**Six-wheeled planetary rover prototype**

**Who and why**
- Our locomotion group drives in an indoor sand yard and on dry field sites. It needs a rover of realistic size to compare driving modes: rolling, turning on the spot, driving sideways and wheel walking.
- We build two a year, and repair and rewire them ourselves between runs.

**Terrain**
- Any one wheel can stand on a 200 mm rock with all six still carrying.
- At least 250 mm of clearance under the body on level ground.
- Climbs 20° of dry sand; at least 100 m/h on the flat.
- Dry sand and dust must not stop it.

**Payload**
- A 2 kg camera head, centre of mass 50 mm above its mounting face, held by four M5 screws at 40 × 28 mm. That face stands at least 1.5 m above the ground.
- The head turns at least 150° each way, and tilts 25° up and 70° down.
- Mock solar panels above the deck, 200 N in all, on four M5 studs.

**Mass, size, energy**
- 95 kg without payload.
- Parked, it fits a trailer bed of 1,900 × 1,600 mm.
- 250 W on average for 3 hours, from a 25.6 V battery that suits our chargers. The battery is changed in the field without opening the electronics.

**Safety**
- A button on the rover, or loss of the radio link, stops all motion and holds the joints. The computer keeps logging.

**Cost**
- Parts and shop time under €150,000 a rover.

**Maker**
- A small precision machine shop with two fitters. There is no money for moulds or dies.

## Design

**What the ground does to it**

My parts list comes to about 111 kg, over the 95 kg asked, so I size the loads for what I expect to build. With 22 kg of payload that is 133 kg, or 1,305 N: 217 N a wheel on average.

A 20° slope takes 1,305 × sin 20° = 446 N. Soft sand may cost another quarter of the weight, 326 N. If only three wheels grip, each pulls about 257 N. At the wheel's radius of 140 mm that is 36 N m, so I want 40 N m continuously and 70 at peak. At peak a caught wheel pulls 70 / 0.14 = 500 N, and that force sizes most of the structure.

**Six wheels on the ground without springs**

Springs lose at once. To keep a wheel's load within a fifth over a 200 mm rock, the rate must stay near 0.2 N/mm, and the rover would then sag by a metre. A rocker-bogie works, but it needs a differential across the body, just where the battery and computer belong.

I use three passive bogies, one along each side and one across the rear. Their three pivots carry the body with no link between them. A 200 mm rock under one wheel turns a side bogie, 640 mm between axles, by 18°, and the body's own pitch adds a few degrees; the stops are at 30°. The rear bogie, 1,200 mm wide, turns 10° of its 20°.

The trailer bounds the layout. Axles at -640, 0 and +720 mm with 280 mm wheels make 1,640 mm. A 1,200 mm track makes 1,384 mm over the foot caps.

**One drive, eighteen times**

Driving sideways needs 90° of steering at every wheel, and wheel walking needs a powered knee above it. That makes eighteen drives, and they decide the cost. Three designs, each just strong enough, would save some mass, but the shop would make and prove three sets of parts. I choose one design, with a larger gear set at the knee.

Each has a 30 W flat motor with brake and encoder, an 18:1 planetary gearbox and a strain wave set. Planetary stages all the way would be cheaper, but their play would show at steering and knee. The 100:1 set makes 1,800:1 in all. At 50 mN m an ampere and 52% efficiency, 40 N m takes 0.85 A. The motor's 4,500 rpm become 15°/s at the wheel, or 132 m/h.

The wheel drive lies inside the drum, whose width is centred on the steering axis. The wheel's pull therefore doesn't try to steer it. Steering a standing wheel in sand needs perhaps 217 × 0.8 × 0.058 = 10 N m of the steering's 40.

The knee is 385 mm above the ground and 52 mm from the steering axis. At the wheel's rated pull it feels 286 × 0.385 + 217 × 0.052 = 121 N m. The wheel's own gear set is good for 82 again and again, so it fails here. A size 25 set at 160:1 bears 229, and the motor reaches 170 through it. Its continuous rating is only 75, so it walks against that pull for short spells. At the wheel's peak pull the knee feels 204 N m. It can't move against that, but its brake holds 0.1 × 2,880 = 288 N m.

A crossed-roller bearing of 40 × 65 mm carries each output. Hubs and clamp discs are 7075, the other drive parts that we make 6061, and nearly all are turned. The bearing's seat is cut in one chucking with the gear housing's pilot, and the gear's seat with the barrel round it.

**Beams and pivots**

The beams hold knee seats and pivot seats that must stay true to each other. Welded tube would be lighter on material, but it distorts and needs machining afterwards. At four side beams a year I mill them from 6061 plate.

A side beam is an open tray, 53 mm deep with a 3 mm web. Its servo boards lie inside, under two half covers that come off with the bogie in place.

The rear beam gets no such freedom. Its wheels trail on arms, and a caught one twists its half with 500 × 0.426 + 217 × 0.21 = 259 N m. There a 3 mm cover, dowelled and screwed metal to metal, closes the section. The price is that each cover is reamed with its beam and keeps its side.

A caught wheel also yaws the rear bogie with 500 × 0.6 = 300 N m. With the 259 N m above, that tilts the rear pivot with √(300² + 259²), about 400 N m; the other wheel's load and the longer lever to the bearings make it roughly 440. Two 32006 taper roller bearings, load centres 60 mm apart, take 7.3 kN each of their static 44. The 30 mm shaft with its 18 mm bore sees about 190 MPa in the journal. I turn it from tempered 420 stainless with a 600 MPa yield; at the 0.9 mm fillet a notch factor of about 2.2 makes some 420 MPa, still under that yield, but its fatigue life has to be worked out. Steel pins with aluminium shoes land on polyurethane pads at the end of the swing.

**Keeping those loads out of the sheet metal**

Pivots bolted to the box walls would make every wall structural. Instead a milled channel runs from one side pivot to the other, and a second one runs aft to the rear pivot. Both are screwed through a frame of slotted 20 × 40 profile, which is sawn rather than welded and takes later additions. The box is then only laser-cut 5052 sheet on inner angles. Foam collars close it round the pivots, and three fans blow in through filter mats.

The mast, a 50 mm tube, stands in a socket in the cross channel and is held again at the lid. With the head's centre of mass 110 mm from the tilt axis, tilt needs 2 × 9.81 × 0.11 = 2.2 N m. The bought actuators give 3.

**Energy, stopping and cables**

Six wheels at 40 N m and 15°/s deliver 63 W, so they draw about 120 W through the gearing. With 45 W for the computer, about 85 of the 250 W are left for motor losses, steering, the released brakes and the smaller electronics. A 25.6 V, 30 Ah battery would hold 768 Wh against the 750 needed, and fall short once aged. I take 40 Ah: 1,024 Wh when new, and still 1,024 × 0.8 = 819 Wh when a fifth of the capacity is gone. That costs about 2 kg.

Two contactors in series feed the motor rail. The stop button and the radio's watchdog relay both open them, and the spring-applied brakes then close. The computer sits on another rail.

Cables arch in free loops from the beams to the steering units and down the legs. Slip rings would cost more, and no joint but the wheel turns endlessly. The loops can catch on things; that stays open, and guides or guards for them have to be worked out before release.

**Putting it together**

Frame, floor and the channel group with its pivot blocks come first, then equipment and walls. Each complete bogie slides in from outside; its lock nut is set from inside the box, and the angle sensor follows. Door, lid, mast, hatch and battery close the build. The battery slides out through a side door after one plug and two thumb screws. The box's own boards, fuses and filters are reached through the hatch. A drive comes off by the screws of its hub and its back; repair and rewiring are still to be tried on the first rover.

**Against the brief**

- Mass, 95 kg: missed, at about 111 kg, still to be weighed; the bay below makes it 112. The shared drive design is part of the reason, but a lighter steering drive would save little: a caught wheel tilts it with 500 × 0.32 = 160 N m, so bearing, hub and housings must stay, and the six gear sets and motors weigh only about 3 kg. Wheels, steering brackets and side beams must instead be milled thinner where a caught wheel leaves them strength to spare; the saving has to be worked out, and will fall well short of 17 kg. Would you accept the rest?
- Rock of 200 mm: met by the bogies' swing. Climbing it is to be tested.
- Clearance: met, 298 mm under the rails against 250.
- Speed: met, 132 m/h against 100. Slope of 20°: torque is there; grip and stability are to be tested.
- Driving modes: steering turns 90° each way, and a knee's 30° each way shifts its wheel by 245 mm. The gaits are to be tested.
- Dust: to be tested. Only 10 mm lie between the grousers and the leg above them, so a stone can jam there; a scraper or a taller leg must be designed against that.
- Head: height met, with its face at 1,693 mm against 1,500; the plate has the four M5 holes at 40 × 28 mm. The joints turn 170° each way and tilt 30° up and 80° down, with torque for 2 kg; whether the cable loops follow that far is to be tested.
- Panels, 200 N on M5 studs: studs provided; the loaded posts are to be tested.
- Trailer: met, 1,640 × 1,384 mm on 1,900 × 1,600, with wheels straight and knees upright.
- 250 W for 3 hours: to be tested. With a fifth of its capacity gone, the battery still has 69 Wh to spare on paper. I allow it 220 × 290 × 140 mm, and the door, opened level, leaves 143 mm of height and the strap only 140.5, so its real size must be checked. So must its match with your chargers, in voltage, plug and current; their input is fused at 10 A.
- Battery change: missed. Lid and hatch stay shut, but battery and boards share one box, so dust can get in while the door is open. A sheet-metal bay behind the door, with sealed glands for the battery's leads, must shut it off from the boards; 0.26 m² of 1.5 mm sheet add about 1 kg. How it seals against the left wall, where only 8 mm lie between the hinges' nuts and the air filter, and how it goes in past the fans have to be worked out.
- Stop: circuit provided, to be tested.
- Cost: not costed; prices of parts and shop hours must be added up against the €150,000 before release. The shared drive, sawn frame, flat sheet and absence of tooling serve it.

Two more weak spots are mine. The motor stack has only 44 mm, so it is built to order and I depend on one supplier, who must first confirm its size and torque. And the pivots' angle magnets sit on steel shafts that draw off field, so each sensor's signal must be measured.

**Too heavy, and not yet right at the battery**

The model that follows still lacks the thinner parts, the battery's bay, the guides or guards for the cable loops and the scraper or taller leg, and all four hold up its release. So does the weight that then remains over 95 kg, unless you accept it.

design.py (build123d, millimetres) builds the pieces and their assembly, and ends with product, the parts list, where each made piece names the folder of its shop programs. Its other words: bodies: what moves as one, the first standing still; joins: how the copies of a body hold; joints: a tree, each at 0 in the pose drawn; stops: copies that meet at the end of a range; couples: gears, screws, belts and cables; rolls: how it runs on the floor; cables: drawn only; order: each copy with the way it comes from, and how far; show: about six seconds of the product at work; along: threaded on before the wire is fixed; bends: pressed aside as the other moves; carries: the load of its use; yearly: how many are made in a year; spec: the ratings, loads, sizes and flows of such a product; drives: what moves each axis; tools: tool points with their payload; tolerances: datums, sizes and fits that matter, by piece. Part 1 of 5:

FILE: design.py
"""Six-wheeled planetary rover prototype: three passive bogies, eighteen strain wave drives and a pan-tilt head on a mast.

x is the rover's left, y points aft, z up. Threads are drawn plain, at their major diameter.
"""

import math
from collections import namedtuple
from functools import cache

from build123d import *


# Running gear
TRACK = 1200
AXLES = {"front": -640, "middle": 0, "rear": 720}
AXLE_Z = 140
KNEE_Z, KNEE_SET = 385, 52  # the knee lies KNEE_SET nearer to its bogie's pivot than the steering axis
KNEE_FACE, WHEEL_FACE = -78, -68  # output faces, inboard of the steering axis
STEER_Z = 304  # output face of the steering drive
SIDE_PIVOT_Y = (AXLES["front"] + AXLES["middle"]) / 2
REAR_PIVOT_Y, REAR_PIVOT_Z = 485, 426
SIDE_SWING, REAR_SWING = 30, 20
KNEE_RANGE, STEER_RANGE = 30, 90
FIT, TIGHT, LEAD_IN = 0.04, 0.02, 0.3  # play of a pilot, taken off the shaft; how much a pin's hole is reamed under size; chamfer of a milled seat
SEAT_FIT = 0.1  # play of a drive in its milled seat
CLOSE, SLIP = 0.01, 0.02  # play of the pilots that centre a strain wave set, which are gauged on the lathe; how much a dowel's loose hole is reamed over size
GASKET_T, GASKET_GAP = 1.5, 1  # closed-cell foam under the beams' covers, free and squeezed

# Drive: z runs from the output face to the motor
OUT_D, OUT_T, OUT_PILOT, OUT_PCD, OUT_HOLES = 84, 7, 35, 64, 16
HOUSING_D, FLANGE_D, RING_PCD, RING_SCREWS = 86, 100, 94, 12
FLANGE_Z, SPLIT_Z, FLANGE_T, BACK_Z = 21, 32, 4, 66
NOSE_D, FLANGE_GAP = 78, 0.2  # the flanges stay apart, so that the ring screws (1 N m) press the gear housing's nose on the bearing's outer ring
MOUNT_PCD, MOUNT_SCREWS = 78, 6
SEAL_D, SEAL_OD, SEAL_W, SEAL_Z = 50, 58, 4, 8.5  # double-lip sealing ring 50 x 58 x 4
ROLLER_D, ROLLER_OD, ROLLER_W, ROLLER_Z, HUB_SHOULDER = 40, 65, 10, 13.5, 47.5  # crossed roller bearing 40 x 65 x 10, on shoulders of 47.5 and 58
SHIM, NIP = 0.5, 0.02  # the shim on the inner ring is picked to the measured bearing, so that it stands NIP over the hub's face
CLAMP_Z = ROLLER_Z + ROLLER_W
DISC_Z = CLAMP_Z + SHIM
CUP_Z, CUP_BOSS_T, CUP_SCREWS, SPLINE_SCREWS = DISC_Z + 5.5, 3, 8, 12
Gear = namedtuple("Gear", "ratio teeth_d boss_d bore cup_pcd cup_screw spline_z spline_d spline_w spline_pcd spline_screw clock barrel_d motor_z rated peak")
SIZE_20 = Gear(ratio=100, teeth_d=50.8, boss_d=32, bore=16, cup_pcd=24, cup_screw=(5, 16), spline_z=CUP_Z + 21.5, spline_d=70, spline_w=7.5, spline_pcd=62, spline_screw=3,
               clock=0, barrel_d=HOUSING_D, motor_z=65.5, rated=40, peak=70)  # strain wave set of wheel and steering
SIZE_25 = Gear(ratio=160, teeth_d=63.5, boss_d=40, bore=20, cup_pcd=30, cup_screw=(6, 20), spline_z=CUP_Z + 24, spline_d=85, spline_w=10, spline_pcd=75, spline_screw=4,
               clock=15, barrel_d=88, motor_z=69, rated=75, peak=170)  # strain wave set of the knee
CUP_ROOM, RELIEFS = 54, [(67, 28, 41.5), (79, 36, 41.5)]  # the gear housing's bore; diameter and ends of the grooves that lighten it
WAVE_HUB_D, WAVE_L, WAVE_BORE = 21, 12, 9
KEY, KEY_SEAT, KEY_Z, END_THREAD, END_WASHER = (10, 3), 1.8, -8.5, 9, (3.2, 12, 1)  # key DIN 6885 A 3 x 3 x 10; 1.2 of wall stay between its seat and the M3 end thread
MOTOR_PILOT, MOTOR_PCD, MOTOR_SHOULDER, MOUNT_T, MOUNT_SINK = 22, 33, 2.5, 3.5, 3.2
GEARHEAD_D, GEARHEAD_L, MOTOR_D, MOTOR_L, BRAKE_L, ENCODER_L = 42, 17, 43, 15, 9, 3  # a flat gearmotor, built to order for the room under the caps
MOTOR_END, GEARHEAD_RATIO = GEARHEAD_L + MOTOR_L + BRAKE_L + ENCODER_L, 18
SOCKET, PLUG, PLUG_IN, SOCKET_Z = (11, 8, 4.5), (9, 6, 10), 3.5, 15  # the gearmotor's socket lies on its side at knee and steering, and on its back in a wheel
PLUG_END = SOCKET[2] - PLUG_IN + PLUG[2]
SLEEVE_BORE, SLEEVE_D, SLEEVE_W, READER_Z, READER_GAP = 48, 55, 5, 27.5, 0.5  # absolute angle sensor at the output
READER_FLAT, READER_D, READER_PITCH, READER_T, READER_H = 49, 5, 13, 3, 8  # the flat sets the reader's gap, and its two screws line it up with the track

# Wheel, leg and steering bracket
TREAD_R, TREAD_T, TREAD_W, DISH, DISC_T = 129, 2.5, 116, 16, 6
GROUSERS, GROUSER_T, GROUSER_ROOT = 16, 3, 8.5
LEG_X, LEG_T, LEG_W, LEG_TOP_T, LEG_BEND, LEG_SLOT, LEG_SLOT_DEPTH = 70, 12, 92, 14, 9, 9, 10
LEG_RIB_W, LEG_RIB_T = 66, 6.5
GROMMET, GROMMET_Z = (14, 10.8, 6), 176  # squeezed into the leg's slot by the foot cap
FOOT_BORE, FOOT_PCD, FOOT_T, FOOT_RECESS = 54, 70, 10, 46
FOOT_STEP, FOOT_TOP, FOOT_LIP, FOOT_BLEND = 7, 54, 1, 8
TUBE_D, TUBE_BORE, TUBE_BOSS_L, TUBE_FLANGE_T = 56, 50, 25, 6
TUBE_RELIEF = (61, 117, 135)  # diameter and ends of the groove that lightens the tube's boss
TIE_Z, TIE_PITCH, LEG_SLOT_TOP = (230, 272), 15, 222
BRACKET_R, BRACKET_T, BRACKET_BORE, BRACKET_SEAT = 46, 34, 70, 2
BRACKET_CLOCK, BRACKET_SLOT, BRACKET_SLOT_R, BRACKET_SLOT_DEPTH, CABLE_WAY = 15, 105, 55, 23, 11
KNEE_FLANGE_T, KNEE_KEY, KNEE_BOLTS = 16, 3, (26, 8)
RIB_T, RIB_SLOPE = 12, [(-58, 37), (-30, 19)]
RIB_RELIEF = 0.3  # between a bracket's ribs and the knee flange, so that it seats on the slot's floor alone
KNEE_SCREW_ANGLES = (45, 67.5, 112.5, 135, 225, 247.5, 292.5, 315)
KNEE_DOWEL_ANGLES = (90, 270)
STEER_CAP_H, STEER_CAP_RING, KNEE_CAP_H, KNEE_CAP_RING, KNEE_BORE, CAP_HOLLOW = 18, 12, 21, 5, 66, 62

# Bogie beams: z points from the beam's inner face into the body
BEAM_X, BEAM_T, BEAM_R, RIM, COVER_T = 427, 53, 52, 6, 2
BEAM_HALF = (AXLES["middle"] - AXLES["front"]) / 2
KNEE_X = BEAM_HALF - KNEE_SET
KNEE_SEAT = TRACK / 2 + KNEE_FACE - SIZE_25.motor_z - BEAM_X  # wall between the beam's face and the knee drive's back
HUMP_HALF, HUMP_H, FLUTE_DEPTH = 140, 105, 0.8
POCKET_END, LEDGE, WEB, CORNER, KNEE_WAY_DEPTH = 212, 44, 3, 9, 16
BOSS_HALF, BOSS_TOP, BOSS_RIB_DEPTH = 58, 40, 32  # two ribs tie a side beam's pivot boss to the hump's rim; the feed cables pass over them
BOARD_X, REAR_BOARD_X, BOARD_PADS = 133, 230, (63, 21.5)  # a servo board touches metal only outside BOARD_PADS, where it has no copper
GLAND_X, GLAND_Z, GLAND_H, FEED_X, REAR_GLAND_X = (168, 196), -26.5, 11, 90, 122
LEAD_X, LEAD_Z, ARM_LEAD_X = 182, -12, (125, 135)
PLATE_FROM, PLATE_T = 152, 4
PLATE_SCREWS = [(x, z) for x in (158, 312) for z in (-8, -45)]
FACE_SCREW_PITCH = (64, 92)  # four screws round the pivot, in a side beam's outer face
REAR_HALF, REAR_H, REAR_POCKET = 400, 80, (104, 380)
REAR_COVER_T, REAR_COVER_PITCH, REAR_POCKET_R = 3, 22, 25  # the cover closes the beam's section: an arm's 260 N m shear its seams with 33 N a mm
REAR_DOWEL_X, REAR_DOWEL_Y, REAR_DOWEL_IN = (107, 391), 31, 8
ARM_L, ARM_RISE = AXLES["rear"] - KNEE_SET - REAR_PIVOT_Y, REAR_PIVOT_Z - KNEE_Z
ARM_PAD_X, ARM_PORT, ARM_BOLTS, ARM_GLANDS, ARM_FLOOR = ARM_L - BEAM_T / 2, 28, (12, 25), (-11, 11), 6
ARM_GLAND_Z, ARM_COVER_T = -34, 1.5
ARM_DOWELS = (-27, 27)  # two dowels of 8 take the arm's 260 N m at a wheel's peak pull, with 60 MPa on their holes
ARM_COVER_SCREWS = [(ARM_L - 3, 12), (ARM_L - 3, 70), (120, 78), (120, 4), (52, 46), (52, -22)]

SHAFT_D, SHAFT_BORE, NECK_D, NECK_FILLET = 30, 18, 40, 0.9
SHAFT_FLANGE_D, SHAFT_FLANGE_T, SHAFT_PCD, SHAFT_PILOT, SEAT_HOLE, SEAT_HOLE_PCD = 68, 8, 54, 30, 15, 50
TAPER_OD, TAPER_W, TAPER_CUP_W, TAPER_SHOULDER = 55, 17, 13, 49  # taper roller bearings 32006, C0 44 kN, packed with grease
TAPER_Z = (43, 76)  # the shoulders on which their outer rings sit back to back
NECK_TO, NUT_Z, PIVOT_SEAL_W = TAPER_Z[0] - TAPER_W, TAPER_Z[1] + TAPER_W, 7
BLOCK_FROM, BLOCK_TO, BLOCK_R, SHOULDER_HOLE = 17, 95, 35, 20
BLOCK_BOLTS = [(x, z) for x in (-27, 27) for z in (30, 84)]
BLOCK_DOWELS = [(x, 57) for x in (-27, 27)]
SIDE_STOP, REAR_STOP = (54, 0), (90, -14)  # where a stop pin stands at the end of the swing
BUFFER, SHOE_H, SHOULDER_T = (26, 5, 22), 18, 22  # 250 N m (one rear wheel in the air) press the rear buffer with 2.8 kN, 4.9 MPa, and would press a side one with 8.1
STOP_PIN, STOP_PIN_L, STOP_PIN_IN = 12, 70, 30
LOCK_PITCH, LOCK_NUT_D, LOCK_NUT_W, LOCK_FROM = 1.5, 45, 7, NUT_Z - 1  # lock nut KM6, M30 x 1.5, set until the play is gone
SHAFT_END, MAGNET_SEAT, CUP_H, CUP_SCREW_PCD, SENSOR_PITCH = 103, 1, 13, 62, 26
MAGNET_D, MAGNET_T = 6, 4  # it stands well out of the steel shaft, which draws off its field

# Frame and box
RAIL_X, RAIL_TOP, RAIL_W, RAIL_H, RAIL_FROM, RAIL_TO = 320, 338, 20, 40, -740, 448
CROSS_Y = (-730, 100, 438)
CORE_D, LIP, SLOT_DEPTH = 4.2, 1.6, 6.1  # 20 series profile, slot 6
RAIL_SINK = SLOT_DEPTH + 0.2  # the frame's screws bear on the profile's core, under the slot's lips
STAY_L, STAY_HOLES = 100, (25, 75)
BOX_X, BOX_FRONT, BOX_REAR, BOX_TOP, SHEET, DECK_T = 385, -430, 410, 608, 2, 1.5
INNER_X, INNER_FRONT, INNER_REAR = BOX_X - SHEET, BOX_FRONT + SHEET, BOX_REAR - SHEET
FLOOR_Z, LID_Z = RAIL_TOP + DECK_T, BOX_TOP - DECK_T
CHANNEL_W, CHANNEL_RIB, CHANNEL_FLOOR, CHANNEL_PAD = 82, 4, 3, 10  # girder and keel, two milled channels that join the three pivot blocks
GIRDER_H, KEEL_H, KEEL_NOSE_H, KEEL_NOSE_L, KEEL_NOSE_T, KEEL_BOLTS = 42, 55, 22, 24, 8, [(-23, 12), (23, 12)]
RIB_FROM, PAD_TO, PAD_WINDOW, PAD_WINDOW_Z = 42, 119, 38, 64  # from a beam's face
EAR_HALF, EAR_W, EAR_BOLTS = 74, 20, (-66, -50, 50, 66)  # their screws pass right through the rails
WINDOW_D, WINDOW_PITCH, GIRDER_WINDOW_FROM = 56, 67, 68
COLLAR_T, COLLAR_W, COLLAR_SQUEEZE, NOTCH_GAP = 5, 12, 1, 1  # foam that shuts the walls' notches round the pivots
DECK_Z = FLOOR_Z + CHANNEL_PAD
ANGLE, ANGLE_T, CORNER_LEG, EDGE, INSET = 20, 3, 36, 7, 12  # inner angles; screws stand EDGE and INSET from their heel
END_SCREWS, END_LID_SCREWS = (-374, -350, -202, -40, 40, 202, 350, 374), (-290, -100, 100, 290)
SIDE_SCREWS, SIDE_LID_SCREWS = (-390, -240, -80, 80, 240, 390), (-310, -160, 0, 160, 310)  # from the box's middle
BOX_MID = (BOX_FRONT + BOX_REAR) / 2
SILL_FROM, SILL_TO = -265, INNER_REAR - ANGLE
SILL_MID, SILL_SCREWS, SILL_FLOOR_SCREWS = (SILL_FROM + SILL_TO) / 2, (-300, -180, -60), (-270, -90, 90, 270)
REAR_SILL_MID, REAR_SILL_L, REAR_SILL_SCREWS, REAR_SILL_FLOOR_SCREWS = 230, 300, (-105, 0, 105), (-60, 60)
CORNER_MID, CORNER_SCREWS, CORNER_SIDE_SCREWS, CORNER_INSET = (FLOOR_Z + LID_Z) / 2, (-95, 0, 95), (-80, 80), 28
CHANNEL_BOLTS = [(s * RAIL_X, SIDE_PIVOT_Y + v) for s in (-1, 1) for v in EAR_BOLTS] + [(v, y) for y in CROSS_Y[1:] for v in EAR_BOLTS]
FLOOR_BOLTS = [(s * RAIL_X, y) for s in (-1, 1) for y in (-200, -20)] + [(x, CROSS_Y[1]) for x in (-280, -160, 95)] + [(s * RAIL_X, 365) for s in (-1, 1)]
HATCH_Y, HATCH, HATCH_LAP = 70, (580, 480), 16  # opening in the lid over boards, fuses and computer
HATCH_SPANS, HATCH_GASKET_T, HATCH_GAP = (6, 5), 3, 2  # between its screws; its foam, free and squeezed

# Left and rear wall
DOOR_FROM, DOOR_TO, DOOR_Z, DOOR_H, DOOR_OPEN = 36, 381, 503, 165, 90
DOOR_LAP, DOOR_LIP, DOOR_BEAD, SILL_STRIP = 7, 1.5, (3, 0.6), 9  # the seal reaches so far over wall and door, and the shut door lifts it by its bead
HINGE_Y, HINGE_AXIS, HINGE_PITCH = (80, 340), 5.5, 25
PULL_DROP, PULL_PITCH = 73, 50
CATCH_Y, CATCH, CATCH_PITCH, STRIKER, STRIKER_Z, STRIKER_HOLES = 360, (14, 36, 13), 24, (24, 30), 357, [(-7, 7), (7, 7)]
STOP_AT, ISOLATOR_AT, DISPLAY_AT, DISPLAY_W, FEED_AT = (0, 560), (-165, 535), (-80, 504), 84, (-385, 520)
PANEL_HOLE = 22.3  # 22 mm panel device
VENT_Y, VENT_Z, FAN_PITCH, MESH_PITCH, MESH_HOLE = (163, 222, 281), 555, 40, 6.7, 4.7
FILTER, FILTER_T, MAT_D, FILTER_SCREW_PITCH, FAN_T = (200, 56), 10, 48, 188, 10  # the fans blow in through mats and keep the box over the outside's pressure
SOCKET_Z_WALL, SOCKET_X, WIDE_SOCKETS, REAR_FEED_Z = 545, (-320, -270, -220, -150, 100, 150), (255, -20), 572
WIDE_BEZEL, TALL_BEZEL = (96, 27), (116, 50)
SWITCH_Z, SWITCH_PITCH, BREAKER_X, BREAKER_PITCH, CONTACTOR_Z, RELAY_Z = 484, 80, 104, (19, 60), 534, 414
EARTH_SCREWS = [(-40, 368), (40, 368)]  # for the screens of the cables

BATTERY_AT, BATTERY, BATTERY_PLAY = (225, 195), (220, 290, 140), 0.5  # it slides in and out under its strap
HANDLE, HANDLE_Z, BATTERY_PLUG, BATTERY_PLUG_AT, BATTERY_PLUG_IN = (36, 130, 20), 60, (24, 16, 34), (-112, 75), 12  # both face the door
STRAP_W, STRAP_FOOT, STRAP_BOLTS, CRADLE_LIP, CRADLE_RUN, BEND_R = 60, 30, (30, 330), 28, 38, 2
CRADLE_WINDOW, PAD, PAD_SQUEEZE, KEEPER_L, KEEPER_PITCH = (170, 230), (3, 200, 18), 1, 200, 170
FUSE_AT, FUSE, FUSE_PITCH, CONTACTOR_AT = (255, -25), (70, 32, 26), 50, (200, -235)
COMPUTER_AT, COMPUTER = (-190, 235), (200, 180, 70)
CONVERTER_AT, CONVERTER = (-200, 20), (100, 60, 28)
NETWORK, CONTACTOR, STOP_RELAY = (110, 70, 28), (45, 80, 62), (32, 80, 30)
IMU_AT, IMU = (80, 20), (44, 40, 22)
POWER_AT, POWER_BOARD, POWER_HOLES = (175, -130), (220, 100), (210, 90)
HEAD_BOARD_AT, SERVO_BOARD, SERVO_HOLES = (-130, -150), (144, 64), (135, 52)
PCB, STANDOFF = 1.6, 8
MOTOR_PLUGS, READER_PLUGS, BUS_PLUGS = [(54, y) for y in (21, 0, -21)], [(x, 26) for x in (-30, -12, 6)], [(-58, 12), (-58, -12)]  # on the servo board
FEEDS = ("front left", "middle left", "front right", "middle right", "rear left", "rear right", "head")  # each has its own fuse and plug
POWER_PLUGS = {"battery": (37, 38), "contactor": (11, 38), "stop": (-11, 38), "coil": (-28, 38), "monitor": (-44, 38), "converter": (-63, 38), "computer": (-87, 38), "relay": (-18, 24),
               "switch": (-89, -38), "fans": (-101, 0), "precharge": (-99, -20), "charge": (82, -36), "pack": (82, 40),
               **{feed: (41 - 18 * k, -38) for k, feed in enumerate(FEEDS)}}
CHARGE_PEGS = (8, 3.2)  # of the Mega-Fit header

# Mast, head and posts
MAST_Y, MAST_D, MAST_WALL, MAST_TOP = -300, 50, 1.5, 1497
MAST_FOOT_H, MAST_FOOT_PCD, MAST_SET_Z = 92, 100, 80
MAST_PLATE, MAST_PLATE_T, MAST_RING_T, PAN_PCD = 100, 10, 8, 78
MAST_BOSS_R, MAST_BOSS_H, MAST_BLEND = 31, 29, 5
MAST_SOCKET_R, MAST_KEY = 30, 17  # a set screw enters the tube MAST_KEY from each end and sets its heading
KEEL_FROM = MAST_Y + 34  # the back of the girder's mast socket
HEAD_DRIVE_D, HEAD_DRIVE_L, HEAD_OUT_D, HEAD_OUT_T, HEAD_BACK_PCD, HEAD_OUT_PCD = 50, 56, 36, 4, 38, 26
OUTLET_D, OUTLET_R, OUTLET_Z = 6, 30, 9  # the sleeve of an actuator's fixed lead
PAN_BASE_D, PAN_FLOOR, PAN_SLOT, PAN_COLLAR_Z = 62, 6, 7, 24
PAN_PORT_Z = PAN_FLOOR + OUTLET_Z
PAN_Z = MAST_TOP + MAST_PLATE_T + PAN_FLOOR + HEAD_DRIVE_L + HEAD_OUT_T
TURRET_D, TURRET_H, TILT_RISE, CHEEK_X, CHEEK_T = 74, 28, 32, -22, 12
HEAD_PILOT, CHEEK_BOLTS, CHEEK_DOWELS, YOKE_DOWELS = 2, [(-8, 7), (8, 7)], [(-10.5, 1.5), (10.5, 1.5)], (-7, 7)
TILT_Z = PAN_Z + TURRET_H + TILT_RISE
TILT_PIN = 6
YOKE_X, YOKE_T, YOKE_W, YOKE_H, YOKE_BOLTS = CHEEK_X + HEAD_DRIVE_L + HEAD_OUT_T - HEAD_PILOT, 8, 46, 52, 28
SADDLE_Z, SADDLE_H, SADDLE_W, SADDLE_BOLTS = 865, 40, 80, (64, 24)
BAR_Y, BAR_T, BAR_BOLTS, CAMERA_X, CAMERA = -68, 10, 22, 71, (29, 42, 29)
RADIO, RADIO_Z, RADIO_Y, RADIO_TIE_Z = (30, 36, 345), 845, 17, 1075
LID_GLANDS = [(115, -225), (95, -205), (62, -245), (30, -215), (0, -212)]
POST_X, POST_Y, POST_L, POST_CAP_H, POST_TIE_Z = 371, 340, 237, 52, 690
POST_NECK, POST_NECK_H, POST_SET_Z = 27, 32, 20
GUSSET_T, GUSSET_SCREWS = 8, [(INSET, 30), (68, INSET)]  # from the side wall and from the end wall
CABLE_D, KNEE_CABLE_D, BRANCH_D, MAST_CABLE_D, LEAD_D, LEAD_HOLE = 7, 6, 5, 4, 3, 4.5
WHEEL_ARCH, STEER_ARCH, LEAD_ARCH, LEAD_SAG = 540, 555, 505, 300  # heights of the cable loops

PITCH = {3: 0.5, 4: 0.7, 5: 0.8, 6: 1.0, 12: 1.5}
CLEAR = {3: 3.4, 4: 4.5, 5: 5.5, 6: 6.6}
HEAD_ROOM = {3: 6.5, 4: 8, 5: 10, 6: 11}
UP = (Align.CENTER, Align.CENTER, Align.MIN)
DOWN = (Align.CENTER, Align.CENTER, Align.MAX)


def polar(r, degrees):
    return r * math.cos(math.radians(degrees)), r * math.sin(math.radians(degrees))


def ring_of(pcd, count, start=0):
    return [polar(pcd / 2, start + k * 360 / count) for k in range(count)]


def corners_of(dx, dy, x=0, y=0):
    return [(x + a * dx / 2, y + b * dy / 2) for a in (-1, 1) for b in (-1, 1)]


def mirrored(half):
    """A whole outline from the corners of its right half."""
    return half + [(-x, *rest) for x, *rest in half[::-1]]


def both_sides(half):
    """A whole outline from the corners of its upper half."""
    return half + [(x, -y, *rest) for x, y, *rest in half[::-1]]


def outline(corners):
    """A flat shape through corners (x, y). A third number rounds that corner; a negative one chamfers it."""
    with BuildSketch() as shape:
        Polygon(*[c[:2] for c in corners], align=None)
        for x, y, size in (c for c in corners if len(c) > 2):
            corner = shape.vertices().sort_by_distance((x, y, 0))[0]
            fillet(corner, size) if size > 0 else chamfer(corner, -size)
    face = shape.sketch.face()
    return face if face.normal_at().Z > 0 else -face


def turned(corners):
    """Adds the body of revolution about z with these (radius, z) corners to the piece."""
    revolve(Plane.XZ * outline(corners), Axis.Z)


def facing(at, normal):
    """A place on a face; holes go in against its normal."""
    return Plane(origin=at, z_dir=normal).location


def on_top(points, z):
    return Locations(*[(x, y, z) for x, y in points])


def underneath(points, z):
    return Locations(*[facing((x, y, z), (0, 0, -1)) for x, y in points])


def drilled(d, depth):
    Cylinder(d / 2, depth, align=DOWN, mode=Mode.SUBTRACT)


@cache
def blind_thread(d, depth):
    core, bottom = (d - PITCH[d]) / 2, -depth - 2 * PITCH[d]
    with BuildPart() as hole:
        turned([(0, 0), (d / 2, 0), (d / 2, -depth), (core, -depth), (core, bottom), (0, bottom - 0.6 * core)])
    return hole.part


def tapped(d, depth):
    """A blind tapped hole, with the tap drill's run-on and point."""
    add(blind_thread(d, depth), mode=Mode.SUBTRACT)


@cache
def chamfered_bore(d, depth):
    with BuildPart() as hole:
        turned([(0, 0), (d / 2 + LEAD_IN, 0), (d / 2, -LEAD_IN), (d / 2, -depth), (0, -depth)])
    return hole.part


def seat(d, depth):
    """A bore that takes a pilot or a bearing, with its lead-in."""
    add(chamfered_bore(d, depth), mode=Mode.SUBTRACT)


def counterbored(d, sink, depth):
    drilled(HEAD_ROOM[d], sink)
    drilled(CLEAR[d], depth)


def holes(points, d):
    """Round holes in a sketch."""
    with Locations(*points):
        Circle(d / 2, mode=Mode.SUBTRACT)


# ---------------------------------------------------------------- the drive, eighteen times


RING_HOLES = ring_of(RING_PCD, RING_SCREWS, 15)
MOUNT_HOLES = ring_of(MOUNT_PCD, MOUNT_SCREWS, 30)
MOTOR_HOLES = ring_of(MOTOR_PCD, 4, 45)
KEEPER_HOLES = ring_of(SIZE_25.spline_pcd, 3, 60)  # these screws hold a knee drive together until its beam's twelve do
KNEE_SCREWS, KNEE_DOWELS = ([polar(OUT_PCD / 2, a) for a in angles] for angles in (KNEE_SCREW_ANGLES, KNEE_DOWEL_ANGLES))
READER_PLACE = Plane(origin=(READER_FLAT, 0, READER_Z), z_dir=(1, 0, 0), x_dir=(0, 1, 0)).location
READER_HOLES = ring_of(READER_PITCH, 2)


def cup_holes(gear):
    return ring_of(gear.cup_pcd, CUP_SCREWS)


def spline_holes(gear):
    return ring_of(gear.spline_pcd, SPLINE_SCREWS, gear.clock)


def output_hub(gear):
    """Its spigot passes through the clamp disc and centres the flexspline."""
    top, pilot, spigot = DISC_Z - NIP, (OUT_PILOT - FIT) / 2, (gear.bore - CLOSE) / 2
    d, length = gear.cup_screw
    with BuildPart() as hub:
        turned([(0, -5), (pilot, -5, -0.5), (pilot, 0), (OUT_D / 2, 0, -0.5), (OUT_D / 2, OUT_T, -0.5), (SEAL_D / 2, OUT_T), (SEAL_D / 2, ROLLER_Z - 2), (HUB_SHOULDER / 2, ROLLER_Z),
                (ROLLER_D / 2, ROLLER_Z), (ROLLER_D / 2, top, -0.5), (spigot, top), (spigot, CUP_Z + 2.5, -0.4), (0, CUP_Z + 2.5)])
        with on_top([(0, 0)], CUP_Z + 2.5):
            drilled(12, 24)
        with on_top(cup_holes(gear), top):
            tapped(d, length - (CUP_Z + CUP_BOSS_T - DISC_Z) + 2 * PITCH[d])
    return hub.part


def make_output_hub():
    with BuildPart() as hub:
        add(output_hub(SIZE_20))
        with underneath(ring_of(OUT_PCD, OUT_HOLES), 0):
            drilled(4, OUT_T)
    return hub.part


def make_knee_hub():
    with BuildPart() as hub:
        add(output_hub(SIZE_25))
        with underneath(KNEE_SCREWS, 0):
            drilled(4, OUT_T)
        with underneath(KNEE_DOWELS, 0):
            drilled(6 - TIGHT, OUT_T)
        with underneath([(0, 0)], -5):
            seat(30, 10)
    return hub.part


def make_bearing_housing():
    front = OUT_T + 0.5
    with BuildPart() as housing:  # the front lip is a labyrinth before the seal
        turned([(SEAL_D / 2 + 1, front), (HOUSING_D / 2, front, -0.5), (HOUSING_D / 2, FLANGE_Z), (FLANGE_D / 2, FLANGE_Z, -0.5), (FLANGE_D / 2, SPLIT_Z, -0.3), (NOSE_D / 2, SPLIT_Z, -0.5),
                (NOSE_D / 2, CLAMP_Z - 0.5), (ROLLER_OD / 2, CLAMP_Z - 0.5, -0.5), (ROLLER_OD / 2, ROLLER_Z), (SEAL_OD / 2, ROLLER_Z, -0.3), (SEAL_OD / 2, SEAL_Z), (SEAL_D / 2 + 1, SEAL_Z)])
        with on_top(RING_HOLES, SPLIT_Z):
            drilled(3, SPLIT_Z - FLANGE_Z)
        with Locations(READER_PLACE):
            Box(FLANGE_D, FLANGE_D, READER_T, align=UP, mode=Mode.SUBTRACT)
            drilled(READER_D, READER_FLAT - ROLLER_OD / 2)
            with Locations(*READER_HOLES):
                tapped(3, 6)
    return housing.part


def gear_housing(gear, back, room):
    """room: the corners of its inside, from the circular spline's seat down to the lip that holds the bearing."""
    nose, barrel, flange = (NOSE_D - CLOSE) / 2, (gear.barrel_d - SEAT_FIT) / 2, SPLIT_Z + FLANGE_GAP
    with BuildPart() as housing:
        turned([(SEAL_OD / 2, CLAMP_Z, -0.3), (nose, CLAMP_Z, -0.4), (nose, flange), (FLANGE_D / 2, flange, -0.3), (FLANGE_D / 2, SPLIT_Z + FLANGE_T, -0.3),
                (barrel, SPLIT_Z + FLANGE_T), (barrel, back, -0.4), (gear.spline_d / 2, back, -0.4), (gear.spline_d / 2, gear.spline_z), *room])
        with on_top(RING_HOLES, SPLIT_Z + FLANGE_T):
            drilled(CLEAR[3], FLANGE_T)
        with Locations(READER_PLACE):
            drilled(CLEAR[READER_D], READER_FLAT - SLEEVE_D / 2)
    return housing.part


def make_gear_housing():
    gear, ((d, low, high), (wide, step, _)) = SIZE_20, RELIEFS
    with BuildPart() as housing:
        add(gear_housing(gear, BACK_Z, [(CUP_ROOM / 2, gear.spline_z), (CUP_ROOM / 2, high), (wide / 2, high), (wide / 2, step), (d / 2, step), (d / 2, low), (SEAL_OD / 2, low)]))
        with on_top(spline_holes(gear), gear.spline_z):
            tapped(3, 6.5)
        with on_top(MOUNT_HOLES, BACK_Z):
            tapped(4, 12.5)
    return housing.part


def make_knee_gear_housing():
    """It ends short of the motor mount, which bears on the beam."""
    gear, (d, low, _) = SIZE_25, RELIEFS[0]
    with BuildPart() as housing:
        add(gear_housing(gear, gear.motor_z - 0.5, [(d / 2, gear.spline_z), (d / 2, low), (SEAL_OD / 2, low)]))
        with on_top(spline_holes(gear), gear.spline_z):
            tapped(4, 10)
        with on_top(KEEPER_HOLES, gear.spline_z):
            tapped(3, 9)
    return housing.part


def clamp_disc(gear):
    """Holds the bearing's inner ring, and carries the magnet ring against a shoulder. 212 N m of tilt bend it with 175 MPa."""
    rim, shoulder = (SLEEVE_BORE - FIT) / 2, READER_Z - SLEEVE_W / 2
    with BuildPart() as disc:
        turned([(gear.bore / 2, DISC_Z, -0.3), (rim + 1.5, DISC_Z), (rim + 1.5, shoulder), (rim, shoulder), (rim, CUP_Z, -0.3), (gear.bore / 2, CUP_Z)])
        with on_top(cup_holes(gear), CUP_Z):
            drilled(CLEAR[gear.cup_screw[0]], CUP_Z - DISC_Z)
    return disc.part


def make_motor_mount():
    gear = SIZE_20
    foot, rim, top = gear.spline_z + gear.spline_w, (gear.spline_d - CLOSE) / 2, gear.motor_z
    with BuildPart() as mount:
        turned([(26, foot), (rim, foot, -0.4), (rim, foot + MOUNT_T, -0.3), (27, foot + MOUNT_T), (27, top, -0.5), (MOTOR_PILOT / 2, top, -0.3),
                (MOTOR_PILOT / 2, top - MOUNT_T), (23, top - MOUNT_T), (23, foot + 1), (26, foot + 1)])
        with on_top(spline_holes(gear), foot + MOUNT_T):
            drilled(CLEAR[3], MOUNT_T)
        with on_top(MOTOR_HOLES, top):
            drilled(CLEAR[3], MOUNT_T)
    return mount.part


def make_knee_motor_mount():
    gear = SIZE_25
    foot, rim, top = gear.spline_z + gear.spline_w, (gear.spline_d - CLOSE) / 2, gear.motor_z
    with BuildPart() as mount:  # x points to the motor's socket
        turned([(32.5, foot), (rim, foot, -0.4), (rim, top, -0.3), (MOTOR_PILOT / 2, top, -0.3), (MOTOR_PILOT / 2, foot + 1), (32.5, foot + 1)])
        with on_top(spline_holes(gear), top):
            drilled(CLEAR[4], top - foot)
        with on_top([(-x, y) for x, y in KEEPER_HOLES], top):
            counterbored(3, MOUNT_SINK, top - foot)
        with underneath(MOTOR_HOLES, foot):
            counterbored(3, MOUNT_SINK, top - foot)
    return mount.part


def make_reader_blank():
    """Shuts the reader's hole of a wheel drive."""
    with BuildPart() as blank:
        with BuildSketch():
            RectangleRounded(READER_PITCH + 8, 8, 2)
            holes(READER_HOLES, CLEAR[3])
        extrude(amount=READER_T)
    return blank.part


def make_steering_cap():
    """Its ear roofs the bracket's cable pocket and carries the gland."""
    r = HOUSING_D / 2 - 0.2
    with BuildPart() as cap:
        with BuildSketch() as plan:
            Circle(r)
            with Locations((BRACKET_SLOT_R / 2, 0)):
                SlotCenterToCenter(BRACKET_SLOT_R, 19)
            fillet([v for v in plan.vertices() if v.X > 0 and abs(math.hypot(v.X, v.Y) - r) < 0.01], CORNER)
        extrude(amount=STEER_CAP_RING)
        Cylinder(34, STEER_CAP_H, align=UP)
        Cylinder((BRACKET_BORE - SEAT_FIT) / 2, 2, align=DOWN)
        with underneath([(0, 0)], -2):
            drilled(CAP_HOLLOW, STEER_CAP_H)
            drilled(BRACKET_BORE - 4, STEER_CAP_RING)
        with on_top(MOUNT_HOLES, STEER_CAP_RING):
            drilled(CLEAR[4], STEER_CAP_RING)
        with on_top([(BRACKET_SLOT_R, 0)], STEER_CAP_RING):
            drilled(12, STEER_CAP_RING)
    return cap.part


def make_knee_cap():
    spigot, r, inside = (KNEE_BORE - FIT) / 2, HOUSING_D / 2 - 0.2, CAP_HOLLOW / 2
    with BuildPart() as cap:
        turned([(inside, -2), (spigot, -2, -0.4), (spigot, 0), (r, 0, -0.4), (r, KNEE_CAP_RING, -0.6), (KNEE_BORE / 2, KNEE_CAP_RING), (KNEE_BORE / 2, KNEE_CAP_H, -1),
                (0, KNEE_CAP_H), (0, KNEE_CAP_H - 2), (inside, KNEE_CAP_H - 2)])
        with on_top(spline_holes(SIZE_25), KNEE_CAP_RING):
            drilled(CLEAR[4], KNEE_CAP_RING)
    return cap.part


# ---------------------------------------------------------------- wheel station


def wheel_drum():
    near = DISH - DISC_T
    far, inside = near + TREAD_W, TREAD_R - TREAD_T
    with BuildPart() as drum:
        turned([(OUT_PILOT / 2, -DISC_T, -0.5), (50, -DISC_T, 120), (TREAD_R + 1, near), (AXLE_Z, near + 38, 70), (AXLE_Z, far - 38, 70), (TREAD_R + 1, far),
                (inside, far, -0.5), (inside, near + 2, 3), (66, 0), (OUT_PILOT / 2, 0, -0.5)])
    return drum.part


def make_wheel():
    with BuildPart() as wheel:
        add(wheel_drum())
        with BuildSketch(Plane.XY.offset(-DISC_T)) as tread:
            Circle(TREAD_R)
            with PolarLocations(TREAD_R + 5, GROUSERS):
                Rectangle(20, GROUSER_T)
            fillet([v for v in tread.vertices() if math.hypot(v.X, v.Y) < TREAD_R + 1], GROUSER_ROOT)
        extrude(amount=DISH + TREAD_W, mode=Mode.INTERSECT)
        with on_top(ring_of(OUT_PCD, OUT_HOLES), 0):
            drilled(CLEAR[4], DISC_T)
    return wheel.part


def make_motor_tube():
    back, flange, (d, low, high) = LEG_X - WHEEL_FACE, BACK_Z + TUBE_FLANGE_T, TUBE_RELIEF
    with BuildPart() as tube:
        turned([(HOUSING_D / 2, BACK_Z - 2, -0.3), (LEG_W / 2, BACK_Z - 2, -0.5), (LEG_W / 2, flange), (TUBE_D / 2, flange), (TUBE_D / 2, back - TUBE_BOSS_L),
                (LEG_W / 2, back - TUBE_BOSS_L), (LEG_W / 2, back, -0.5), ((FOOT_BORE - FIT) / 2, back), ((FOOT_BORE - FIT) / 2, back + 1.5, -0.3), (TUBE_BORE / 2, back + 1.5),
                (TUBE_BORE / 2, high), (d / 2, high), (d / 2, low), (TUBE_BORE / 2, low), (TUBE_BORE / 2, BACK_Z), (HOUSING_D / 2, BACK_Z)])
        with underneath(MOUNT_HOLES, BACK_Z):
            drilled(CLEAR[4], TUBE_FLANGE_T)
        with on_top(MOUNT_HOLES, back):  # ways for those screws and their key
            drilled(HEAD_ROOM[4], TUBE_BOSS_L)
        with on_top(ring_of(FOOT_PCD, 6), back):
            tapped(5, 11)
    return tube.part


def make_foot_cap():
    """y points up the leg, into which it blends."""
    r = LEG_W / 2
    with BuildPart() as cap:
        with BuildSketch():
            Circle(r)
            Rectangle(LEG_W, FOOT_TOP, align=(Align.CENTER, Align.MIN))
        extrude(amount=FOOT_STEP)
        with Locations((0, FOOT_TOP, FOOT_LIP + FOOT_BLEND)):
            Cylinder(FOOT_BLEND, LEG_W, rotation=(0, 90, 0), mode=Mode.SUBTRACT)
        Cylinder(r - 1.5, FOOT_T, align=UP)
        Cylinder((FOOT_BORE - FIT) / 2, 1, align=DOWN)
        with on_top([(0, 0)], FOOT_T):
            seat(FOOT_RECESS, FOOT_T - 0.5)
        with on_top(ring_of(FOOT_PCD, 6), FOOT_T):
            counterbored(5, 6, FOOT_T)
    return cap.part


def make_leg_grommet():
    """Slit, so that it goes on the cable; y from the floor of the leg's slot."""
    with BuildPart() as grommet:
        with BuildSketch():
            Rectangle(*GROMMET[:2], align=(Align.CENTER, Align.MIN))
            with Locations((0, LEG_SLOT_DEPTH / 2)):
                Circle(CABLE_D / 2, mode=Mode.SUBTRACT)
                Rectangle(GROMMET[0], 0.3, align=(Align.MIN, Align.CENTER), mode=Mode.SUBTRACT)
        extrude(amount=GROMMET[2])
    return grommet.part


def make_leg():
    r, outer, under = LEG_W / 2, LEG_X + LEG_T, STEER_Z - LEG_TOP_T
    side = Plane.YZ.offset(outer)
    with BuildPart() as leg:
        with BuildSketch(Plane.XZ):
            add(outline([(-r, STEER_Z), (-r, under), (LEG_X, under, LEG_BEND), (LEG_X, AXLE_Z - r), (outer, AXLE_Z - r), (outer, STEER_Z, LEG_BEND + LEG_T)]))
        extrude(amount=r, both=True)
        with BuildSketch():  # round end under the steering drive
            Circle(r)
            Rectangle(2 * outer, LEG_W, align=(Align.MIN, Align.CENTER))
        extrude(amount=STEER_Z, mode=Mode.INTERSECT)
        with BuildSketch(side):  # round foot
            with Locations((0, AXLE_Z)):
                Circle(r)
                Rectangle(LEG_W, STEER_Z, align=(Align.CENTER, Align.MIN))
        extrude(amount=-outer - r, mode=Mode.INTERSECT)
        rebate = outline([(r, under), (LEG_X + LEG_RIB_T, under, LEG_BEND), (LEG_X + LEG_RIB_T, AXLE_Z + r - 10, LEG_BEND), (r, AXLE_Z + r - 10)])
        for s in (-1, 1):  # a rib stays between the two rebates
            extrude(Plane.XZ.offset(s * LEG_RIB_W / 2) * rebate, amount=s * r, mode=Mode.SUBTRACT)
        with BuildSketch(side):  # cable slot, shut toward the wheel, and the grommet's seat across it
            with Locations((0, (AXLE_Z + LEG_SLOT_TOP) / 2)):
                SlotOverall(LEG_SLOT_TOP - AXLE_Z, LEG_SLOT, rotation=90)
            with Locations((0, GROMMET_Z)):
                SlotCenterToCenter(GROMMET[0], GROMMET[2])
        extrude(amount=-LEG_SLOT_DEPTH, mode=Mode.SUBTRACT)
        with BuildSketch(side):  # pilot bore, screws and ties
            with Locations((0, AXLE_Z)):
                Circle(FOOT_BORE / 2)
            with Locations(*[(y, AXLE_Z + z) for y, z in ring_of(FOOT_PCD, 6)]):
                Circle(CLEAR[5] / 2)
            with Locations(*[(s * TIE_PITCH / 2, z) for s in (-1, 1) for z in TIE_Z]):
                Circle(CLEAR[4] / 2)
        extrude(amount=-LEG_T, mode=Mode.SUBTRACT)
        with on_top([(0, 0)], STEER_Z):
            seat(OUT_PILOT, LEG_TOP_T)
        with on_top(ring_of(OUT_PCD, 8), STEER_Z):
            drilled(CLEAR[4], LEG_TOP_T)
    return leg.part


def make_knee_flange():
    with BuildPart() as flange:
        turned([(0, 5.5), (OUT_PILOT / 2, 5.5), (OUT_PILOT / 2, 0, -0.5), (OUT_D / 2, 0, -0.5), (OUT_D / 2, KNEE_FLANGE_T, -4), (0, KNEE_FLANGE_T)])
        with Locations((0, 0, KNEE_FLANGE_T)):  # the slot that keys the bracket
            Box(OUT_D, BRACKET_T + 0.1, KNEE_KEY, align=DOWN, mode=Mode.SUBTRACT)
        with on_top(KNEE_SCREWS, KNEE_FLANGE_T):
            counterbored(4, 6, KNEE_FLANGE_T)
        with underneath(KNEE_DOWELS, 0):
            drilled(6 + SLIP, KNEE_FLANGE_T)
        with underneath(corners_of(*[2 * v for v in KNEE_BOLTS]), 0):
            counterbored(5, 6, KNEE_FLANGE_T)
    return flange.part


def make_steering_bracket():
    end, half = KNEE_FACE + KNEE_FLANGE_T - KNEE_KEY, BRACKET_T / 2
    with BuildPart() as bracket:
        with BuildSketch():
            Circle(BRACKET_R)
            add(outline([(0, 0), (0, -BRACKET_R), (-47, -BRACKET_R, 6), (end, KNEE_SET - 34), (end, KNEE_SET + 34), (-42, KNEE_SET + 34, 10), polar(BRACKET_R, 55)]))
        extrude(amount=half, both=True)
        with BuildSketch(Plane.XZ.offset(-KNEE_SET)):  # ribs that rise toward the knee flange
            rib = [(end + KNEE_KEY + RIB_RELIEF, RIB_SLOPE[0][1]), *RIB_SLOPE]
            add(outline(rib + [(x, -z) for x, z in rib[::-1]]))
        extrude(amount=RIB_T / 2, both=True)
        with underneath([(0, 0)], -half):
            seat(HOUSING_D, BRACKET_SEAT)
        with BuildSketch():
            Circle(BRACKET_BORE / 2)
            with Locations(*ring_of(MOUNT_PCD, MOUNT_SCREWS, BRACKET_CLOCK)):
                Circle(CLEAR[4] / 2)
        extrude(amount=half, both=True, mode=Mode.SUBTRACT)
        with BuildSketch(Plane.XY.offset(half)):  # blind pocket for the steering cable and its plug
            with Locations(polar(BRACKET_SLOT_R / 2, BRACKET_SLOT)):
                SlotCenterToCenter(BRACKET_SLOT_R, CABLE_WAY, rotation=BRACKET_SLOT)
        extrude(amount=-BRACKET_SLOT_DEPTH, mode=Mode.SUBTRACT)
        with Locations(*[facing((end, y, z), (-1, 0, 0)) for y, z in corners_of(*[2 * v for v in KNEE_BOLTS], KNEE_SET)]):
            tapped(5, 11)
    return bracket.part


def make_opposite_steering_bracket():
    return mirror(make_steering_bracket(), Plane.XZ)


# ---------------------------------------------------------------- bogies


HALF_BEAM = [(BEAM_HALF, -BEAM_R, BEAM_R), (BEAM_HALF, BEAM_R), (HUMP_HALF, BEAM_R, CORNER), (HUMP_HALF, HUMP_H - 20), (HUMP_HALF - 18, HUMP_H)]
SIDE_COVER_SCREWS = mirrored([(x, RIM / 2 - BEAM_R) for x in (50, 130, 210)] + [(BEAM_HALF - 9, BEAM_R - 9), (210, BEAM_R - RIM / 2), (146, BEAM_R - RIM / 2), (110, HUMP_H - RIM / 2), (36, HUMP_H - RIM / 2)])
REAR_COVER_SCREWS = mirrored(both_sides([(REAR_POCKET[0] - RIM / 2, 8), *[(sum(REAR_DOWEL_X) / 2 + k * REAR_COVER_PITCH, (REAR_H - RIM) / 2) for k in range(-6, 7)], (REAR_POCKET[1] + RIM, 12)]))
REAR_COVER_DOWELS = mirrored(both_sides([(x, REAR_DOWEL_Y) for x in REAR_DOWEL_X]))
ARM = [(ARM_L, ARM_RISE - REAR_H / 2), (ARM_L, ARM_RISE + REAR_H / 2), (105, ARM_RISE + REAR_H / 2), (0, BEAM_R), (-BEAM_R, BEAM_R), (-BEAM_R, -BEAM_R, BEAM_R - 1), (14, -BEAM_R, 40), (116, ARM_RISE - REAR_H / 2, 30)]


def stop_places(stop, swing):
    """The two stop pins of a level beam."""
    return [Rot(0, 0, s * swing) * Pos(s * stop[0], stop[1]) for s in (1, -1)]


def knee_seat(x):
    with underneath([(x, 0)], -BEAM_T):
        seat(SIZE_25.barrel_d, BEAM_T - KNEE_SEAT)
    with on_top([(x, 0)], 0):
        seat(KNEE_BORE, BEAM_T)
    with on_top([(x + a, b) for a, b in spline_holes(SIZE_25)], 0):
        drilled(CLEAR[4], KNEE_SEAT)


def pivot_seat(stop, swing):
    with on_top([(0, 0)], 0):
        seat(SHAFT_PILOT, BEAM_T - 2 * WEB)
    with on_top(ring_of(SHAFT_PCD, 6, 30), 0):
        tapped(6, 14)
    with on_top(ring_of(SEAT_HOLE_PCD, 6), 0):  # for lightness, under the shaft's flange
        drilled(SEAT_HOLE, BEAM_T - 2 * WEB)
    with Locations(*stop_places(stop, swing)):
        drilled(STOP_PIN - TIGHT, STOP_PIN_IN + 1.5)


def board_screws(x):
    with on_top(corners_of(*SERVO_HOLES, x), -LEDGE):
        tapped(3, 5.5)

def make_side_beam():
    low, high, near, far, pad = RIM - BEAM_R, BEAM_R - RIM, BOARD_X - BOARD_PADS[0], BOARD_X + BOARD_PADS[0], BOARD_PADS[1]
    hump = [(HUMP_HALF - RIM, high, 3), (HUMP_HALF - RIM, HUMP_H - 23, CORNER), (HUMP_HALF - 21, HUMP_H - RIM, CORNER)]
    room = [(BOSS_HALF, 15, 20), (32, low, CORNER), (POCKET_END, low, CORNER), (POCKET_END, high, CORNER), *hump]
    floor = [(BOSS_HALF, BOSS_TOP, CORNER), (near, BOSS_TOP, 2), (near, pad, 2), (BOSS_HALF + 0.5, pad, CORNER), (BOSS_HALF + 0.5, -pad, CORNER), (near, -pad, 2), (near, low, CORNER), (far, low, CORNER),
             (far, -pad, 2), (POCKET_END, -pad, CORNER), (POCKET_END, pad, CORNER), (far, pad, 2), (far, high, CORNER), *hump]  # it leaves a pad under each corner of the boards
    rib_end = (BOSS_HALF, HUMP_H - RIM, CORNER)
    between_ribs = mirrored([(BOSS_HALF - RIM, y, CORNER) for y in (BOSS_TOP, HUMP_H - RIM)])
    with BuildPart() as beam:
        extrude(outline(mirrored(HALF_BEAM)), amount=-BEAM_T)
        extrude(outline(mirrored([(BOSS_HALF, BOSS_TOP, 8), *room])), amount=-BOSS_RIB_DEPTH, mode=Mode.SUBTRACT)
        extrude(outline(between_ribs), amount=WEB - BEAM_T, mode=Mode.SUBTRACT)
        for s in (-1, 1):
            for corners, depth in (([*room, rib_end], LEDGE), ([*floor, rib_end], BEAM_T - WEB)):
                extrude(outline([(s * x, y, r) for x, y, r in corners]), amount=-depth, mode=Mode.SUBTRACT)
            knee_seat(s * KNEE_X)
            board_screws(s * BOARD_X)
            with Locations((s * (POCKET_END + 10), 0, 0)):  # way for the knee's cable
                Box(44, CABLE_WAY, KNEE_WAY_DEPTH, align=DOWN, mode=Mode.SUBTRACT)
            with Locations(*[facing((s * x, BEAM_R, GLAND_Z), (0, 1, 0)) for x in GLAND_X]):
                drilled(14, RIM)
            with Locations(facing((s * LEAD_X, BEAM_R, LEAD_Z), (0, 1, 0)), facing((s * LEAD_X, -BEAM_R, GLAND_Z), (0, -1, 0))):
                drilled(LEAD_HOLE, RIM)
            with Locations(*[facing((s * x, BEAM_R, z), (0, 1, 0)) for x, z in PLATE_SCREWS if x > POCKET_END]):
                tapped(3, 7)
            with Locations(*[facing((s * x, BEAM_R, z), (0, 1, 0)) for x, z in PLATE_SCREWS if x < POCKET_END]):
                drilled(3, RIM)
        with Locations(facing((0, HUMP_H, GLAND_Z), (0, 1, 0))):  # gland of the feed cable
            drilled(12, RIM)
        pivot_seat(SIDE_STOP, SIDE_SWING)
        with on_top(SIDE_COVER_SCREWS, 0):
            tapped(3, 7)
        with underneath(corners_of(*FACE_SCREW_PITCH), -BEAM_T):
            tapped(4, 9.5)
    return beam.part


def half_cover_plan(seam, knee_d):
    """Open toward the pivot, so that it comes off, and a board comes out, with the bogie on the rover."""
    over = SHAFT_FLANGE_D / 2 + 0.5
    with BuildSketch() as plan:
        add(outline(HALF_BEAM + [(seam, HUMP_H), (seam, over), (54, over, 6), (54, 16), (26, -BEAM_R)]))  # seam and notch
        holes([(KNEE_X, 0)], knee_d)
        holes([p for p in SIDE_COVER_SCREWS if p[0] > 0], CLEAR[3])
    return plan.sketch


def gasket(plan):
    with BuildPart() as sheet:  # drawn at its free thickness
        extrude(plan, amount=GASKET_T)
    return sheet.part


def make_side_gasket():
    """It presses on its twin under the covers' seam, and on the knee cap."""
    return gasket(half_cover_plan(-0.15, HOUSING_D - 0.8))


def half_cover():
    with BuildPart() as cover:
        with BuildSketch():
            add(half_cover_plan(0.2, HOUSING_D + 1))
        extrude(amount=COVER_T)
        with BuildSketch(Plane.XY.offset(COVER_T)):  # flutes
            with Locations((140, -17), (140, 17)):
                SlotOverall(150, 13)
        extrude(amount=-FLUTE_DEPTH, mode=Mode.SUBTRACT)
    return cover.part


def make_right_half_cover():
    return half_cover()


def make_left_half_cover():
    return mirror(half_cover(), Plane.YZ)


def make_gland_plate():
    """x as on the beam; y runs across it from its middle."""
    with BuildPart() as plate:
        with BuildSketch():
            with Locations(((PLATE_FROM + BEAM_HALF) / 2, 0)):
                RectangleRounded(BEAM_HALF - PLATE_FROM, BEAM_T + 4, 2)
            holes([(x, 0) for x in GLAND_X], 12)
            holes([(LEAD_X, s * (LEAD_Z - GLAND_Z)) for s in (-1, 1)], LEAD_HOLE)
            holes([(x, z - GLAND_Z) for x, z in PLATE_SCREWS], CLEAR[3])
        extrude(amount=PLATE_T)
    return plate.part


def make_rear_beam():
    high, (near, far) = REAR_H / 2 - RIM, REAR_POCKET
    half = SERVO_HOLES[0] / 2 - BOARD_PADS[0]
    pads = [corner for x in (REAR_BOARD_X - SERVO_HOLES[0] / 2, REAR_BOARD_X + SERVO_HOLES[0] / 2)
            for corner in ((x - half, high, CORNER), (x - half, BOARD_PADS[1], 2), (x + half, BOARD_PADS[1], 2), (x + half, high, CORNER))]
    room = [(near, high, REAR_POCKET_R), (far, high, CORNER)]  # for the board; its floor lies between the four pads
    hollow = [(38, -high, CORNER), (38, high, CORNER), (76, high, CORNER), (76, 3, 10), (near - 8, 3, CORNER), (near - 8, -high, CORNER)]  # for lightness, round the stop pin
    with BuildPart() as beam:
        Box(2 * REAR_HALF, REAR_H, BEAM_T, align=DOWN)
        for s in (-1, 1):
            for corners, depth in ((both_sides(room), LEDGE), (both_sides([room[0], *pads, room[1]]), BEAM_T - WEB), (hollow, BEAM_T - WEB)):
                extrude(outline([(s * x, y, r) for x, y, r in corners]), amount=-depth, mode=Mode.SUBTRACT)
            board_screws(s * REAR_BOARD_X)
            with Locations(*[facing((s * REAR_HALF, y, -BEAM_T / 2), (s, 0, 0)) for y in ARM_DOWELS]):
                drilled(8 - TIGHT, 11.5)
            with Locations(facing((s * REAR_HALF, 0, -BEAM_T / 2), (s, 0, 0))):
                drilled(ARM_PORT - 3, 20)
            with Locations(*[facing((s * REAR_HALF, y, z), (s, 0, 0)) for z, y in corners_of(*[2 * v for v in ARM_BOLTS], -BEAM_T / 2)]):
                tapped(6, 14)
        with Locations(*[facing((s * REAR_GLAND_X, REAR_H / 2, GLAND_Z), (0, 1, 0)) for s in (-1, 1)]):
            drilled(12, 2 * RIM)
        pivot_seat(REAR_STOP, REAR_SWING)
        with on_top(REAR_COVER_SCREWS, 0):
            tapped(3, 8)
        with on_top(REAR_COVER_DOWELS, 0):
            drilled(6 - TIGHT, REAR_DOWEL_IN + 1)
    return beam.part


def make_rear_cover():
    """The fourth wall of each half of the rear beam: dowelled and screwed down metal to metal, on anaerobic flange sealant."""
    near = REAR_POCKET[0] - RIM
    with BuildPart() as cover:
        with BuildSketch():
            with Locations(((REAR_HALF + near) / 2, 0)):
                RectangleRounded(REAR_HALF - near, REAR_H, 2)
            holes([p for p in REAR_COVER_SCREWS if p[0] > 0], CLEAR[3])
            holes([p for p in REAR_COVER_DOWELS if p[0] > 0], 6 + SLIP)
        extrude(amount=REAR_COVER_T)
    return cover.part


def rear_arm():
    low, high = ARM_RISE - REAR_H / 2, ARM_RISE + REAR_H / 2
    with BuildPart() as arm:
        extrude(outline(ARM), amount=-BEAM_T)
        with Locations((ARM_PAD_X, ARM_RISE, 0)):
            Box(BEAM_T, REAR_H, BEAM_X - REAR_HALF, align=UP)
        room = [(ARM_L - RIM, low + RIM, CORNER), (ARM_L - RIM, high - RIM, CORNER), (106, high - RIM, 20), (58, 61, CORNER), (58, -19, CORNER), (112, low + RIM, 20)]
        extrude(Plane.XY.offset(-BEAM_T) * outline(room), amount=BEAM_T - ARM_FLOOR, mode=Mode.SUBTRACT)
        knee_seat(0)
        with Locations((48, 0, -BEAM_T)):  # way for the knee's cable
            Box(44, CABLE_WAY, BEAM_T - ARM_FLOOR, align=UP, mode=Mode.SUBTRACT)
        with on_top([(ARM_PAD_X, ARM_RISE)], BEAM_X - REAR_HALF):
            drilled(ARM_PORT, BEAM_T)
        with on_top(corners_of(*[2 * v for v in ARM_BOLTS], ARM_PAD_X, ARM_RISE), BEAM_X - REAR_HALF):
            drilled(CLEAR[6], BEAM_T)
        with on_top([(ARM_PAD_X, ARM_RISE + y) for y in ARM_DOWELS], BEAM_X - REAR_HALF):
            drilled(8 + SLIP, 11.5)
        with Locations(*[facing((ARM_PAD_X + x, high, ARM_GLAND_Z), (0, 1, 0)) for x in ARM_GLANDS]):
            drilled(12, RIM + 3)
        with Locations(facing((ARM_LEAD_X[0], high, ARM_GLAND_Z), (0, 1, 0)), facing((ARM_LEAD_X[1], low, ARM_GLAND_Z), (0, -1, 0))):
            drilled(LEAD_HOLE, RIM)
        with underneath(ARM_COVER_SCREWS, -BEAM_T):
            tapped(3, 7)
    return arm.part


def make_left_rear_arm():
    return rear_arm()


def make_right_rear_arm():
    return mirror(rear_arm(), Plane.YZ)


def arm_cover_plan(knee_d):
    """It reaches round the knee drive's barrel."""
    low, high = ARM_RISE - REAR_H / 2, ARM_RISE + REAR_H / 2
    with BuildSketch() as plan:
        add(outline([(ARM_L, low), (ARM_L, high), (105, high), (34, 61, 3), (34, -41, 3), (116, low, 30)]))
        holes([(0, 0)], knee_d)
        holes(ARM_COVER_SCREWS, CLEAR[3])
    return plan.sketch


def make_arm_cover():
    with BuildPart() as cover:
        extrude(arm_cover_plan(SIZE_25.barrel_d + 1), amount=ARM_COVER_T)
    return cover.part


def make_arm_gasket():
    return gasket(arm_cover_plan(SIZE_25.barrel_d - 0.5))


# ---------------------------------------------------------------- bogie pivots, all


def make_pivot_shaft():
    r, neck, pilot = SHAFT_D / 2, NECK_D / 2, (SHAFT_PILOT - FIT) / 2
    with BuildPart() as shaft:  # journal g6 for bearings 32006; the neck is the seal's track; thread M30 x 1.5 for the lock nut KM6
        turned([(0, -4), (pilot, -4, -0.5), (pilot, 0), (SHAFT_FLANGE_D / 2, 0, -0.5), (SHAFT_FLANGE_D / 2, SHAFT_FLANGE_T, -0.5), (neck, SHAFT_FLANGE_T, 1.5), (neck, NECK_TO - 2),
                (neck - 1, NECK_TO), (r, NECK_TO, NECK_FILLET), (r, SHAFT_END, -1.5), (3.05, SHAFT_END), (3.05, SHAFT_END - MAGNET_SEAT), (0, SHAFT_END - MAGNET_SEAT)])
        with on_top(ring_of(SHAFT_PCD, 6, 30), SHAFT_FLANGE_T):
            drilled(CLEAR[6], SHAFT_FLANGE_T)
        with underneath([(0, 0)], -4):
            drilled(SHAFT_BORE, SHAFT_END)
    return shaft.part


def make_stop_shoe():
    """Pressed on its pin while it lies flat on the buffer."""
    with BuildPart() as shoe:
        with BuildSketch():
            add(outline(mirrored([(BUFFER[0] / 2, -SHOE_H / 2, 1), (BUFFER[0] / 2, SHOE_H / 2, 8)])))
            holes([(0, 0)], STOP_PIN - TIGHT)
        extrude(amount=SHOULDER_T)
    return shoe.part
